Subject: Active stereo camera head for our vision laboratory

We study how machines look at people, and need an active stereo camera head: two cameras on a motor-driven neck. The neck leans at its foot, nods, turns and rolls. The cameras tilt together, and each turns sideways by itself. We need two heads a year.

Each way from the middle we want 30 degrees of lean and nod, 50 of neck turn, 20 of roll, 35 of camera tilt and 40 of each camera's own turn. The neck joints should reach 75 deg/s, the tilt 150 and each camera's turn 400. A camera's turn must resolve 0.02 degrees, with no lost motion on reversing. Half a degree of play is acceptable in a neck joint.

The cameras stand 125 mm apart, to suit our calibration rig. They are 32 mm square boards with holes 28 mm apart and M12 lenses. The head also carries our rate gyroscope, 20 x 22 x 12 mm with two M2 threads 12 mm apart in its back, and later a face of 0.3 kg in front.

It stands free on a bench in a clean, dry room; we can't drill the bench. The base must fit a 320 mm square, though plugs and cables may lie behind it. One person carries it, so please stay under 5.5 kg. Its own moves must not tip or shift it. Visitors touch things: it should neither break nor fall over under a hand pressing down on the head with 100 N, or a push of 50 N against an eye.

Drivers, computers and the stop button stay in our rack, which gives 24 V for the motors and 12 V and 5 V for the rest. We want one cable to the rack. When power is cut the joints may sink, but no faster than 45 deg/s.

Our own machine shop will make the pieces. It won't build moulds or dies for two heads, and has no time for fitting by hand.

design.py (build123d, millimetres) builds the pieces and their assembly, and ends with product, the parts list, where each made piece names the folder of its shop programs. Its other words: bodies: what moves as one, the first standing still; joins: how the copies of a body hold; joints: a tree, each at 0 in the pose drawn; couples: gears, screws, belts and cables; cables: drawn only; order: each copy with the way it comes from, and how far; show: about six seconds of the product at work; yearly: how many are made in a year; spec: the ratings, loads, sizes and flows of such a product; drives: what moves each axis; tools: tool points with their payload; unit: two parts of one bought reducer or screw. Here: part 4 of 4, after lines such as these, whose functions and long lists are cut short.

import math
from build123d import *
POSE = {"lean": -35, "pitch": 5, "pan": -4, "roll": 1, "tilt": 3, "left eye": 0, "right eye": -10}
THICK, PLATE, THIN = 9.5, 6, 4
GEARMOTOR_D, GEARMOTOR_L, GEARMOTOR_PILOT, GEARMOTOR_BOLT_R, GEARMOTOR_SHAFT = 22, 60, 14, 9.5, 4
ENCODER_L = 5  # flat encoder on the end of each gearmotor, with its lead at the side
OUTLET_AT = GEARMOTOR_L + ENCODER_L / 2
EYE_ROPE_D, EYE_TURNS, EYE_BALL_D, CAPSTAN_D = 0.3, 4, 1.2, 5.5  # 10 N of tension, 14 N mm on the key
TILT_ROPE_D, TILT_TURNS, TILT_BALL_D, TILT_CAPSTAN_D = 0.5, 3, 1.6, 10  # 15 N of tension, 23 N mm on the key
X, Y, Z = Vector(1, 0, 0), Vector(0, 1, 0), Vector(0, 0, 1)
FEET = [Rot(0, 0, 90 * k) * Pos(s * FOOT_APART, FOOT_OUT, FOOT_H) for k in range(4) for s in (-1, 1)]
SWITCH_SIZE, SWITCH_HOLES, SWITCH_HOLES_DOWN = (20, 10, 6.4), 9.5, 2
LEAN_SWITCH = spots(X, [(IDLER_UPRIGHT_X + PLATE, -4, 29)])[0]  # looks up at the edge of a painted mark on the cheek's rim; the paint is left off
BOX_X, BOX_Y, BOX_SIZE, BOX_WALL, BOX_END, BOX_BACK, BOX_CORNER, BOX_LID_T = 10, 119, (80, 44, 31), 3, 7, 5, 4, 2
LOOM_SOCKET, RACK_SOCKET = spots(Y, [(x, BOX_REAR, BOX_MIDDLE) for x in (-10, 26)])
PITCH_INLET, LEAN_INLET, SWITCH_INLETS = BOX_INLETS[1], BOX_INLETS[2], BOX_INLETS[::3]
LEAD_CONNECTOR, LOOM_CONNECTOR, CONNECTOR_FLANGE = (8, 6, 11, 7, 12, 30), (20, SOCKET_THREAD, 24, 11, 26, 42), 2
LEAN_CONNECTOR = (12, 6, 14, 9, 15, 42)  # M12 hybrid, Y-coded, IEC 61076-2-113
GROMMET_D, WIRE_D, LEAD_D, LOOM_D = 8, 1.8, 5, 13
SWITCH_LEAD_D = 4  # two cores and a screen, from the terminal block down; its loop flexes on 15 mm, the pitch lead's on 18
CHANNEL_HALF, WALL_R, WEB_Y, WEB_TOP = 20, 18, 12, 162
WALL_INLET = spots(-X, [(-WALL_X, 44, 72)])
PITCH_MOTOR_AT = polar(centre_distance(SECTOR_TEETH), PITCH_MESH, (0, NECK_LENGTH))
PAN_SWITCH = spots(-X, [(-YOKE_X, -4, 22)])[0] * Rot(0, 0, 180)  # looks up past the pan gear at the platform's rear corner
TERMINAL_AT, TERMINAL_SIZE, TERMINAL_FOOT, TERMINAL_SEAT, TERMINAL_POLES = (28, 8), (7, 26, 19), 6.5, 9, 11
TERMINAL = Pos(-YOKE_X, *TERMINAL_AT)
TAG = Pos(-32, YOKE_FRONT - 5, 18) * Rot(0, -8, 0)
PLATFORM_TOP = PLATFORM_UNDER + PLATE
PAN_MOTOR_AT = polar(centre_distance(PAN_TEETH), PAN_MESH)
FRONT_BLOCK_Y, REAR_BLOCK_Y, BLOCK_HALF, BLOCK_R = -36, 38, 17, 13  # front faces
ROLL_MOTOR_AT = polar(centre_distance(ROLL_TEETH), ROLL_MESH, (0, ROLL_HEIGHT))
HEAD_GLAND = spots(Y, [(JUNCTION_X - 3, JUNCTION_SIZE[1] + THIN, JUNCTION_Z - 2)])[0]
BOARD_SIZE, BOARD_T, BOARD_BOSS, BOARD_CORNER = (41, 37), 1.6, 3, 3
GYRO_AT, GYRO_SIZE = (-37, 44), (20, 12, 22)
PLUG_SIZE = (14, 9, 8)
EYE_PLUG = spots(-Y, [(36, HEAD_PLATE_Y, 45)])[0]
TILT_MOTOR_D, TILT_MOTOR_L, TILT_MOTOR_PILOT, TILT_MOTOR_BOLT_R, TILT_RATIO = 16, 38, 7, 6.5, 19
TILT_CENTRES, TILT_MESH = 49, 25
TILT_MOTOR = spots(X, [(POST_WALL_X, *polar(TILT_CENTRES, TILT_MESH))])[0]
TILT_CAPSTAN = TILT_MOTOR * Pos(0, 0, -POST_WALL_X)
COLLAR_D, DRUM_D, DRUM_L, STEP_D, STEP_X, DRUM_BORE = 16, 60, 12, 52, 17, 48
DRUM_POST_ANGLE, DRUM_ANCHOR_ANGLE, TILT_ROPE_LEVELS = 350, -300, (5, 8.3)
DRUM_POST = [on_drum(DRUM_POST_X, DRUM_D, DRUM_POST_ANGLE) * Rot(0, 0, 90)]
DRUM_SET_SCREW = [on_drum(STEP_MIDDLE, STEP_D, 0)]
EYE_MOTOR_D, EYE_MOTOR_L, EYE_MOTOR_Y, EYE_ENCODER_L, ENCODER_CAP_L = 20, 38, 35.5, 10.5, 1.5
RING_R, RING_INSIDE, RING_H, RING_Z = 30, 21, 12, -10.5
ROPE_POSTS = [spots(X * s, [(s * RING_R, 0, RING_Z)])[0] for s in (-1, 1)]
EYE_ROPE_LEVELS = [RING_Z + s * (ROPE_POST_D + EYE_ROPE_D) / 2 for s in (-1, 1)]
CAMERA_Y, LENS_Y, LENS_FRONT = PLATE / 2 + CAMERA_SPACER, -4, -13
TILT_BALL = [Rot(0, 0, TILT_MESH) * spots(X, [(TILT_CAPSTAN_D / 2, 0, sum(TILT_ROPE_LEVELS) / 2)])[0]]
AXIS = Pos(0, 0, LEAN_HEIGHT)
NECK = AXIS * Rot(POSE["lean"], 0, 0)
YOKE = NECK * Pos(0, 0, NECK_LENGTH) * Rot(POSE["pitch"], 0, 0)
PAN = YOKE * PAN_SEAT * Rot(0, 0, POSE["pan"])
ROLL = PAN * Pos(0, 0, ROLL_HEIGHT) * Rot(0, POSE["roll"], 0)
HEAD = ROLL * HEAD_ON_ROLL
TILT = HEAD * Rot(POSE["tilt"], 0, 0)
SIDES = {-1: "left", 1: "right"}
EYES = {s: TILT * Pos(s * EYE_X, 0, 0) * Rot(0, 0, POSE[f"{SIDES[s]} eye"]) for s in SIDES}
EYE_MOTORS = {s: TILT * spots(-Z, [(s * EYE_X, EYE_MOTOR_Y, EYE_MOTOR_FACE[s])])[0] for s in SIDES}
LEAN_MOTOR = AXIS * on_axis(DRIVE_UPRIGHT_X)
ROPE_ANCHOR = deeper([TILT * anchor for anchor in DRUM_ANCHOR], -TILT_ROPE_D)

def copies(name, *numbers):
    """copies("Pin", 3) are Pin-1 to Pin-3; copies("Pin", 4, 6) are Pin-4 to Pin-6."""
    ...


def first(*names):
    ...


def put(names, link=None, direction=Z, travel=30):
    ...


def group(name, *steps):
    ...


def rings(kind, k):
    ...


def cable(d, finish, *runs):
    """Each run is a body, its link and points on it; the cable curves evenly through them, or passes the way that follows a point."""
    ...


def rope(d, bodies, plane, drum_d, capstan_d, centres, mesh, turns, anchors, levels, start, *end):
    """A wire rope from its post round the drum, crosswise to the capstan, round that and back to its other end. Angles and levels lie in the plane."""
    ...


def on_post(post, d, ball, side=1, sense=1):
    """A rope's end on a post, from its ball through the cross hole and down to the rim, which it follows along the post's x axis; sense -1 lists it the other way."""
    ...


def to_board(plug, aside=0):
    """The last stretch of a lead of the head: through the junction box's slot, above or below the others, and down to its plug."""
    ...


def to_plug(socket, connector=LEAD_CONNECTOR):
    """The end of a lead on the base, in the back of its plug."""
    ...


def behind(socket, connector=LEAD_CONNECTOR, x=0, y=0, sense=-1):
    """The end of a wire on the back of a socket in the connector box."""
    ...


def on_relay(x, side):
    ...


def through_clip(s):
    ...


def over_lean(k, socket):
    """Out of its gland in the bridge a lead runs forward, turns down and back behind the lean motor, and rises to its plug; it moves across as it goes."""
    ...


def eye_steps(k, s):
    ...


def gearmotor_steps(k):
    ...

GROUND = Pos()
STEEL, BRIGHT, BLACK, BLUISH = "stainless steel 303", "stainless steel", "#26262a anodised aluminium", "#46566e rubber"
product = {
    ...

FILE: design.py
    # Supply, all from the rack through the base's socket, whose shell joins the frame to the rack's earth:
    #   24 V, fused at 10 A, to seven current-limited servo drivers; the latching stop button cuts this rail.
    #     Peak currents: lean 5 A, on two poles a core; pitch, pan and roll 1 A each; tilt 0.3 A; each eye 0.7 A.
    #   24 V, fused at 0.5 A, to the brake relay's coil, through a second contact of the stop button and the drivers' ready contacts, so that no falling motor feeds it: 0.03 A.
    #   12 V, fused at 1 A, to the head board, and from there to the two cameras and the gyroscope: 0.35 A in all.
    #   5 V 0.1 A from the head board's regulator to the five encoders of the head; 5 V, fused at 0.5 A, from the rack to the lean and pitch encoders and the two home switches.
    # Each motor's lead carries its two power cores to its driver and its encoder's four cores to that driver's counter. The home switches go to digital inputs, the pan
    # switch with its lead's screen as return; the other five axes find their zero at a hard stop, at low current. The cameras go by coaxial cores to the frame grabbers,
    # and the gyroscope to a serial port; one sync line from the rack locks both cameras' fields together. There are no fans and no holding brakes.
    # When the stop button, a driver's fault or a power cut drops the brake relay, its four contacts part the lean, pitch, pan and tilt motors from their drivers and short them:
    # these are the axes that weight turns, and they then sink slowly onto their stops.
    # The plate stands free on its rubber feet; the drivers ramp lean and pan to full speed in 0.2 s or more, which keeps it still.
    # Between plugs, glands and grommets the leads hang free and pay out, though their points are listed on links, and a tie holds them behind the slot grommet
    "cables": [
        rope(TILT_ROPE_D, ("forks", "head", "tilt capstan"), TILT * Plane.YZ.location, DRUM_D, TILT_CAPSTAN_D, TILT_CENTRES, TILT_MESH - POSE["tilt"], TILT_TURNS,
             (DRUM_POST_ANGLE - 5, DRUM_ANCHOR_ANGLE), TILT_ROPE_LEVELS, on_post(TILT * DRUM_POST[0], TILT_ROPE_D, TILT_BALL_D, side=-1)),
        *(rope(EYE_ROPE_D, (f"{name} camera", "forks", f"{name} capstan"), EYES[s], 2 * RING_R, CAPSTAN_D, EYE_MOTOR_Y, 90 - POSE[f"{name} eye"], EYE_TURNS, (175, 5), EYE_ROPE_LEVELS,
               on_post(EYES[s] * ROPE_POSTS[0], EYE_ROPE_D, EYE_BALL_D), on_post(EYES[s] * ROPE_POSTS[1], EYE_ROPE_D, EYE_BALL_D, sense=-1)) for s, name in SIDES.items()),
        # the loom, from the head board to its plug on the base, with a loop that pays out as the neck leans forward
        cable(LOOM_D, "black rubber", ("platform", PAN * HEAD_GLAND, (0, 0, -19, Z), (0, 0, 24, Z)),
              ("base", GROUND, (56, 200, 160), (66, 212, 90), (76, 244, 29), (85, 320, 7, Y), (20, 385, 7, -X), (-45, 320, 7, -Y), (-27, 252, 16)), to_plug(LOOM_SOCKET, LOOM_CONNECTOR)),
        # inside the connector box: loom and switches go straight to the rack's socket; four motors' cores pass the relay, and the lean and pitch encoders' cores lie with them
        cable(4, "grey rubber", behind(LOOM_SOCKET, LOOM_CONNECTOR, 6, -5), ("base", GROUND, (8, 121, 30.5, X)), behind(RACK_SOCKET, LOOM_CONNECTOR, -6, -5, 1)),
        cable(1.4, "grey rubber", behind(SWITCH_INLETS[0]), ("base", GROUND, (-13, 121, 20), (5, 127, 18), (17, 127, 18)), behind(RACK_SOCKET, LOOM_CONNECTOR, -2, 7, 1)),
        cable(1.4, "grey rubber", behind(SWITCH_INLETS[1]), behind(RACK_SOCKET, LOOM_CONNECTOR, 8, sense=1)),
        *(cable(2.5, "#8a3028 rubber", behind(socket), on_relay(socket.position.X - BOX_X, -1)) for socket in (PITCH_INLET, LEAN_INLET)),
        cable(2.5, "#8a3028 rubber", on_relay(-15, 1), behind(LOOM_SOCKET, LOOM_CONNECTOR, 5, sense=1)),  # pan and tilt motors
        cable(2.5, "#8a3028 rubber", on_relay(9, 1), behind(RACK_SOCKET, LOOM_CONNECTOR, -6, sense=1)),
        cable(1.4, "#8a3028 rubber", on_relay(13, 1), behind(RACK_SOCKET, LOOM_CONNECTOR, -1, sense=1)),  # the relay's coil
        # lean motor and lean home switch
        cable(LEAD_D, "black rubber", ("base", AXIS, (47, 11.3, -11.3, (0, 1, -1)), (35, 30, -28)), to_plug(LEAN_INLET, LEAN_CONNECTOR)),
        cable(3, "grey rubber", ("base", LEAN_SWITCH, (SWITCH_SIZE[0] / 2, 0, SWITCH_SIZE[2] / 2, X)), ("base", GROUND, (64, 39, 24), (43, 52, 24)), to_plug(SWITCH_INLETS[1])),
        # pitch motor; pan home switch, by way of the terminal block
        cable(LEAD_D, BLUISH, ("neck", NECK, (OUTLET_AT - CHANNEL_HALF, PITCH_MOTOR_AT[0], PITCH_MOTOR_AT[1] - GEARMOTOR_D / 2, -Z), (42, 47, 85, -Z)), *over_lean(1, PITCH_INLET)),
        cable(1.4, "grey rubber", ("yoke", YOKE * PAN_SWITCH, (SWITCH_SIZE[0] / 2, 0, SWITCH_SIZE[2] / 2, X)), ("yoke", YOKE, (-41.5, -23, 27), (-40, -33, 38, (0.4, -1, 0.2))),
              ("yoke", YOKE * TAG, (-3, 0, 11, -Z), (-3, 0, -11, -Z)), ("yoke", YOKE, (-38, -28, -4), (-38.5, 8, -10)),
              ("yoke", YOKE * TERMINAL, (-10, 5, -TERMINAL_SIZE[2] / 2, (-0.4, 0.6, 1)))),
        cable(SWITCH_LEAD_D, BLUISH, ("yoke", YOKE * TERMINAL, (-10, 16, -TERMINAL_SIZE[2] / 2, -Z)), ("neck", NECK, (-39, 70, 110), (-45, 70, 95), (-43, 50, 74)),
              ("neck", NECK * WALL_INLET[0], (0, 0, -1, -Z), (0, 0, -PLATE - 1, -Z)), *over_lean(0, SWITCH_INLETS[0])),
        # pan, roll and tilt motors
        cable(WIRE_D, "black rubber", ("platform", PAN, (PAN_MOTOR_AT[0] - GEARMOTOR_D / 2, PAN_MOTOR_AT[1], PLATFORM_TOP + OUTLET_AT, -X), (20, -11, 69), (14, 7, 43)), to_board("pan")),
        cable(WIRE_D, "black rubber", ("platform", PAN, (ROLL_MOTOR_AT[0] + GEARMOTOR_D / 2, REAR_BLOCK_Y - OUTLET_AT, ROLL_MOTOR_AT[1], X), (-5, -8, 42), (8, 16, 39)), to_board("roll")),
        # the tilt motor's lead drops from the side of its encoder and passes under the head plate, outside the forks' sweep
        cable(WIRE_D, "black rubber", ("head", HEAD * TILT_MOTOR, (0, -TILT_MOTOR_D / 2, -TILT_MOTOR_L - ENCODER_L / 2, -Y)), ("head", HEAD, (-44, 54, 4, Y), (-44, 66, 16, Z), (-41, 66, 38)),
              ("platform", PAN, (-25, -20, 63), (0, 12, 52)), to_board("tilt")),
        # gyroscope
        *(cable(1, "black rubber", ("head", HEAD, (GYRO_AT[0] + GYRO_SIZE[0] / 2, 44 + 3 * k, 53 - k, (1, 0, 1)), (-16 - k, 40 + k, 68 - 2 * k),
                                    (-5 - 4 * k, 40, 74 - 4 * k), (-2 - k, 52 - 4 * k, 66 - 4 * k)),
                ("platform", PAN, (2 - 2 * k, -20, 66), (10 - k, 11 + k, 46)), to_board("gyroscope", 1.2 * k - 0.6)) for k in (0, 1)),
        # eye motors: forward out of their encoders to the clips on the forks, and by a slack bow to the plug on the head plate, which pays out as the eyes tilt
        cable(WIRE_D, "#8a3028 rubber", ("forks", EYE_MOTORS[-1], (EYE_MOTOR_D / 2 + 1, 3.5, -EYE_MOTOR_L - 3, Y)), ("forks", TILT, (-50.5, 22.5, 34.5)), through_clip(-1),
              ("forks", TILT, (-26, 22, 35)), ("head", HEAD, (-20, 30, 45), (-9, 35, 49), (2, 29, 47), (9, 17, 42), (20, 13, 38), (29, 21, 39)),
              ("head", HEAD * EYE_PLUG, (-3, 0, PLUG_SIZE[1], -Z))),
        cable(WIRE_D, "#8a3028 rubber", ("forks", EYE_MOTORS[1], (EYE_MOTOR_D / 2 + 1, 3.5, -EYE_MOTOR_L - 3, Y)), ("forks", TILT, (65, 21, 36)), through_clip(1),
              ("forks", TILT, (24, 19, 32)), ("head", HEAD, (15, 22, 38), (19, 29, 46), (33, 33, 47)), ("head", HEAD * EYE_PLUG, (3, 0, PLUG_SIZE[1], -Z))),
        cable(WIRE_D, "black rubber", ("head", HEAD * EYE_PLUG, (0, PLUG_SIZE[2] / 2, 4, Y)), ("head", HEAD, (34, 57, 57, (-0.4, 1, 0))), ("platform", PAN, (14, -22, 62), (13, 10, 53)),
              to_board("eyes")),
        # cameras
        *(cable(WIRE_D, "black rubber", (f"{name} camera", EYES[s], (-s * 4, CAMERA_Y + BOARD_T + 2, 6, -s * X)), ("forks", TILT, (s * 43, 20, 8), (s * 37, 34, 3)),
                ("head", HEAD, (s * 35, 52, 0), (s * 33, 64, 14)), ("platform", PAN, *way_back), to_board(f"{name} camera"))
          for (s, name), way_back in zip(SIDES.items(), ([(-21, -23, 29), (-18, 8, 27), (-12, 26, 22), (3, 27, 22), (9, 23, 31)], [(16, -26, 31), (11, 12, 43)]))),
    ],
    "order": [
        # the lean bearing is pressed onto the bare hub, so that no pressing force passes through the gear or the motor
        group("flexspline", put("Output hub-1"), put(rings("Lean", 1), AXIS, -X), put("Spacer ring-1", AXIS, X), put("Flexspline-1", AXIS, X), put(copies("Cup screw", 6), AXIS, X)),
        group("lean drive", put("Gear flange-1"), put(first("Lean motor", "Lean encoder", "Lean motor shaft"), AXIS, X), put(copies("Lean motor screw", 3), AXIS, -X),
              put("Wave generator-1", AXIS, -X), put("Wave set screw-1", LEAN_MOTOR, X), put("Circular spline-1", AXIS, -X), put("@flexspline", AXIS, -X),
              put("Bearing cap-1", AXIS, -X), put(copies("Gear screw", 6), AXIS, -X, 40)),
        group("idler", put("Idler upright-1"), put(rings("Idler", 1), AXIS, X), put(copies("Lean stop pin", 2), AXIS, X), put(copies("Stop buffer", 2), AXIS, X),
              put("Home switch-1", AXIS, X), put(copies("Switch screw", 2), AXIS, X)),
        group("connector box", put("Connector box-1"), put(first("Rack socket", "Loom socket"), GROUND, Y), put(first("Motor socket", "Lean socket") + copies("Switch socket", 2), GROUND, -Y),
              put("Brake relay-1", GROUND, Z, 40), put(copies("Relay screw", 2), GROUND, Z, 40), put("Connector lid-1", GROUND), put(copies("Connector lid screw", 4), GROUND)),
        group("base", put("Base plate-1"), put(copies("Foot dowel", 4), GROUND), put("Drive upright-1", GROUND), put(copies("Drive foot screw", 2), GROUND, -Z), put("@lean drive", AXIS, -X, 100),
              put(copies("Flange screw", 6), AXIS, X), put("@idler", GROUND, Z, 100), put("@connector box", GROUND), put(copies("Base screw", 4), GROUND, -Z),
              put(copies("Rubber foot", len(FEET)), GROUND, -Z)),
        put("@base"),
        put("Hub spacer-1", AXIS, -X), put("Drive cheek-1", AXIS, -X), put(copies("Hub screw", 6), AXIS, -X),
        group("idler cheek", put("Idler cheek-1"), put("Idler stub-1", AXIS, X)), put("@idler cheek", AXIS, X), put(copies("Cheek dowel", 4), NECK),
        gearmotor_steps(1),
        group("stop wall", put("Stop wall-1"), put(rings("Joint", 2), NECK, X), put("Pitch stop pin-1", NECK, X), put("Stop buffer-3", NECK, X)),
        group("channel", put("Motor wall-1"), put("Wall grommet-1", NECK, -X), put(rings("Joint", 1), NECK, -X), put(["Web-1", *copies("Foot bar", 2)], NECK, X),
              put(copies("Web screw", 3) + copies("Wall screw", 2), NECK, -X), put("@stop wall", NECK, X), put(copies("Web screw", 4, 6) + copies("Wall screw", 3, 4), NECK, X)),
        group("neck", put("Bridge-1"), put(copies("Wall dowel", 4), NECK), put("@channel", NECK), put(copies("Foot bar screw", 4), NECK), put(copies("Lead gland", 2), NECK, -Z),
              put("@gearmotor 1", NECK, X, 70), put(copies("Gearmotor screw", 3), NECK, -X), put("Guard-1", NECK, Y), put(copies("Guard screw", 4), NECK, Y)),
        put("@neck", NECK), put(copies("Bridge screw", 4), NECK),
        gearmotor_steps(2), gearmotor_steps(3),
        group("rear block", put("Rear block-1"), put(rings("Joint", 4), PAN, Y), put("Stop pin-2", PAN, Y), put("@gearmotor 3", PAN, -Y), put(copies("Gearmotor screw", 7, 9), PAN, Y)),
        group("junction box", put("Junction box-1"), put("Head board-1", PAN, Y), put(copies("Board screw", 4), PAN, Y)),
        group("platform", put("Platform-1"), put("Stop pin-1", PAN, -Z), put(copies("Block dowel", 4), PAN), put("Front block-1", PAN), put(rings("Joint", 3), PAN, -Y), put("@rear block", PAN),
              put("@gearmotor 2", PAN), put(copies("Gearmotor screw", 4, 6), PAN, -Z), put("Encoder dome-1", PAN), put("@junction box", PAN), put(copies("Platform screw", 6), PAN, -Z)),
        group("pan stage", put("Yoke top-1"), put(copies("Yoke dowel", 2), YOKE, -X), put(copies("Yoke dowel", 3, 4), YOKE, X), put("Pan gear-1", YOKE), put(copies("Pan gear screw", 6), YOKE, -Z),
              put(rings("Pan", 1), PAN, -Z), put("Pan axle-1", PAN, -Z), put("Pan spacer-1", PAN), put(rings("Pan", 2), PAN), put("@platform", PAN), put("Axle screw-1", PAN)),

        group("left yoke", put("Sector plate-1"), put("Pitch stub-1", YOKE, X), put(copies("Stub screw", 3), YOKE, -X), put("Pitch sector-1", YOKE, X), put(copies("Sector screw", 2), YOKE, -X),
              put("Shim ring-3", YOKE, X), put("@pan stage", YOKE, X), put(copies("Yoke screw", 3), YOKE, -X), put(["Home switch-2", "Terminal block-1"], YOKE, -X),
              put(copies("Switch screw", 3, 4) + copies("Terminal screw", 2), YOKE, -X), put(copies("Pole screw", 2), YOKE, -Y)),
        put("@left yoke", YOKE, -X, 130),
        group("right yoke", put("Stop plate-1"), put("Pitch stub-2", YOKE, -X), put(copies("Stub screw", 4, 6), YOKE, X), put("Shim ring-4", YOKE, -X),
              put("Yoke clip-1", YOKE, X), put("Yoke clip screw-1", YOKE, X)),
        put("@right yoke", YOKE, X), put(copies("Yoke screw", 4, 6), YOKE, X),
        *eye_steps(1, -1), *eye_steps(2, 1),
        group("head plate", put("Head plate-1"), put("Roll shaft-1", HEAD, Y), put(copies("Roll flange screw", 3), HEAD, -Y), put(first("Gyroscope", "Eye plug"), HEAD, -Y),
              put(copies("Gyro screw", 4), HEAD, Y)),
        group("capstan bracket", put("Capstan bracket-1"), put(rings("Capstan", 1), HEAD, X)),
        # each rope is wound and tensioned as its drive is built
        group("head", put("Post-1"), put(rings("Joint", 5), HEAD, -X), put(rings("Joint", 6), HEAD, X), put(copies("Post dowel", 2), HEAD, Y), put("Post dowel-3", HEAD, -Y),
              put(first("Tilt gearmotor", "Tilt encoder", "Tilt motor shaft"), HEAD, -X), put(copies("Tilt motor screw", 2), HEAD, X), put("Tilt capstan-1", HEAD, X),
              put("Capstan set screw-1", HEAD * TILT_MOTOR, X), put("Tilt shaft-1", HEAD, -X, 50), put("Shim ring-2", HEAD, X),
              put("Drum key-1", TILT, Y, 5), put("Tilt drum-1", HEAD, X), put("Drum set screw-1", TILT * DRUM_SET_SCREW[0]),
              put("Tilt rope ball-1", HEAD * TILT_CAPSTAN * TILT_BALL[0]), put("Rope washer-1", ROPE_ANCHOR[0]), put("Rope screw-1", ROPE_ANCHOR[0]), put("Rope post-5", TILT * DRUM_POST[0]),
              put("Tilt rope ball-2", TILT, X), put("Post lock screw-5", TILT, X), put("@capstan bracket", HEAD, X), put(copies("Bracket screw", 2), HEAD, X), put("Stop screw-1", HEAD, -X),
              put("@eye 1", TILT, -X), put("@eye 2", TILT, X), put(copies("Fork set screw", 2), TILT, -Y), put(copies("Fork pinch screw", 2), TILT, Y, 40),
              put("@head plate", HEAD, Y), put(copies("Post screw", 2), HEAD, Y)),
        put("@head", ROLL, -Y, 110), put("Shim ring-1", ROLL, Y), put("Roll key-1", ROLL), put("Roll gear-1", ROLL, Y), put("Axle cap-1", ROLL, Y), put("Roll end screw-1", ROLL, Y),
        put("Roll set screw-1", ROLL),
        # the leads go in last, and are plugged in before the junction box is shut; the tag hangs on a lead
        put("Slot grommet-1", PAN, Y), group("junction lid", put("Junction lid-1"), put("Loom gland-1", PAN, Y)), put("@junction lid", PAN, Y), put(copies("Lid screw", 4), PAN, Y),
        put("Loom plug-1", GROUND, Y), put(first("Motor plug", "Lean plug") + copies("Switch plug", 2), GROUND, -Y, 15), put("Cable tag-1", YOKE, -X),
        # the weights are screwed on where the head will stand
        put(copies("Base weight", 2), GROUND), put(copies("Weight screw", 4), GROUND, Z, 60),
    ],
    "show": [
        {"move": {"lean": 35, "pitch": -5, "tilt": -3, "roll": -1, "right eye": 10}, "seconds": 1.2},
        {"move": {"left eye": 35, "right eye": 45}, "seconds": 0.3},
        {"move": {"pan": 44, "left eye": -3, "right eye": 7}, "seconds": 0.7},
        {"move": {"left eye": -40, "right eye": -30, "tilt": -28}, "seconds": 0.3},
        {"move": {"pan": -36, "pitch": -20, "tilt": -8, "left eye": 0, "right eye": 10}, "seconds": 1},
        {"move": {"lean": 62, "pitch": -32, "pan": 4, "tilt": 15, "left eye": 14, "right eye": -4}, "seconds": 1},
        {"move": {"roll": 16}, "seconds": 0.4}, {"move": {"roll": -20}, "seconds": 0.5},
        {"move": {"lean": 0, "pitch": 0, "pan": 0, "roll": 0, "tilt": 0, "left eye": 0, "right eye": 0}, "seconds": 1.2},
    ],
    "spec": {"grams": 15500, "volts": 24,  # 4.9 kg of head and 10.6 kg of weights
             "loads": [{"on": "Post-1", "newtons": 100, "way": [0, 0, -1]}, {"on": "Eye fork-2", "newtons": 50, "way": [0, 1, 0]}]},  # a hand on the head, a knock on an eye
}
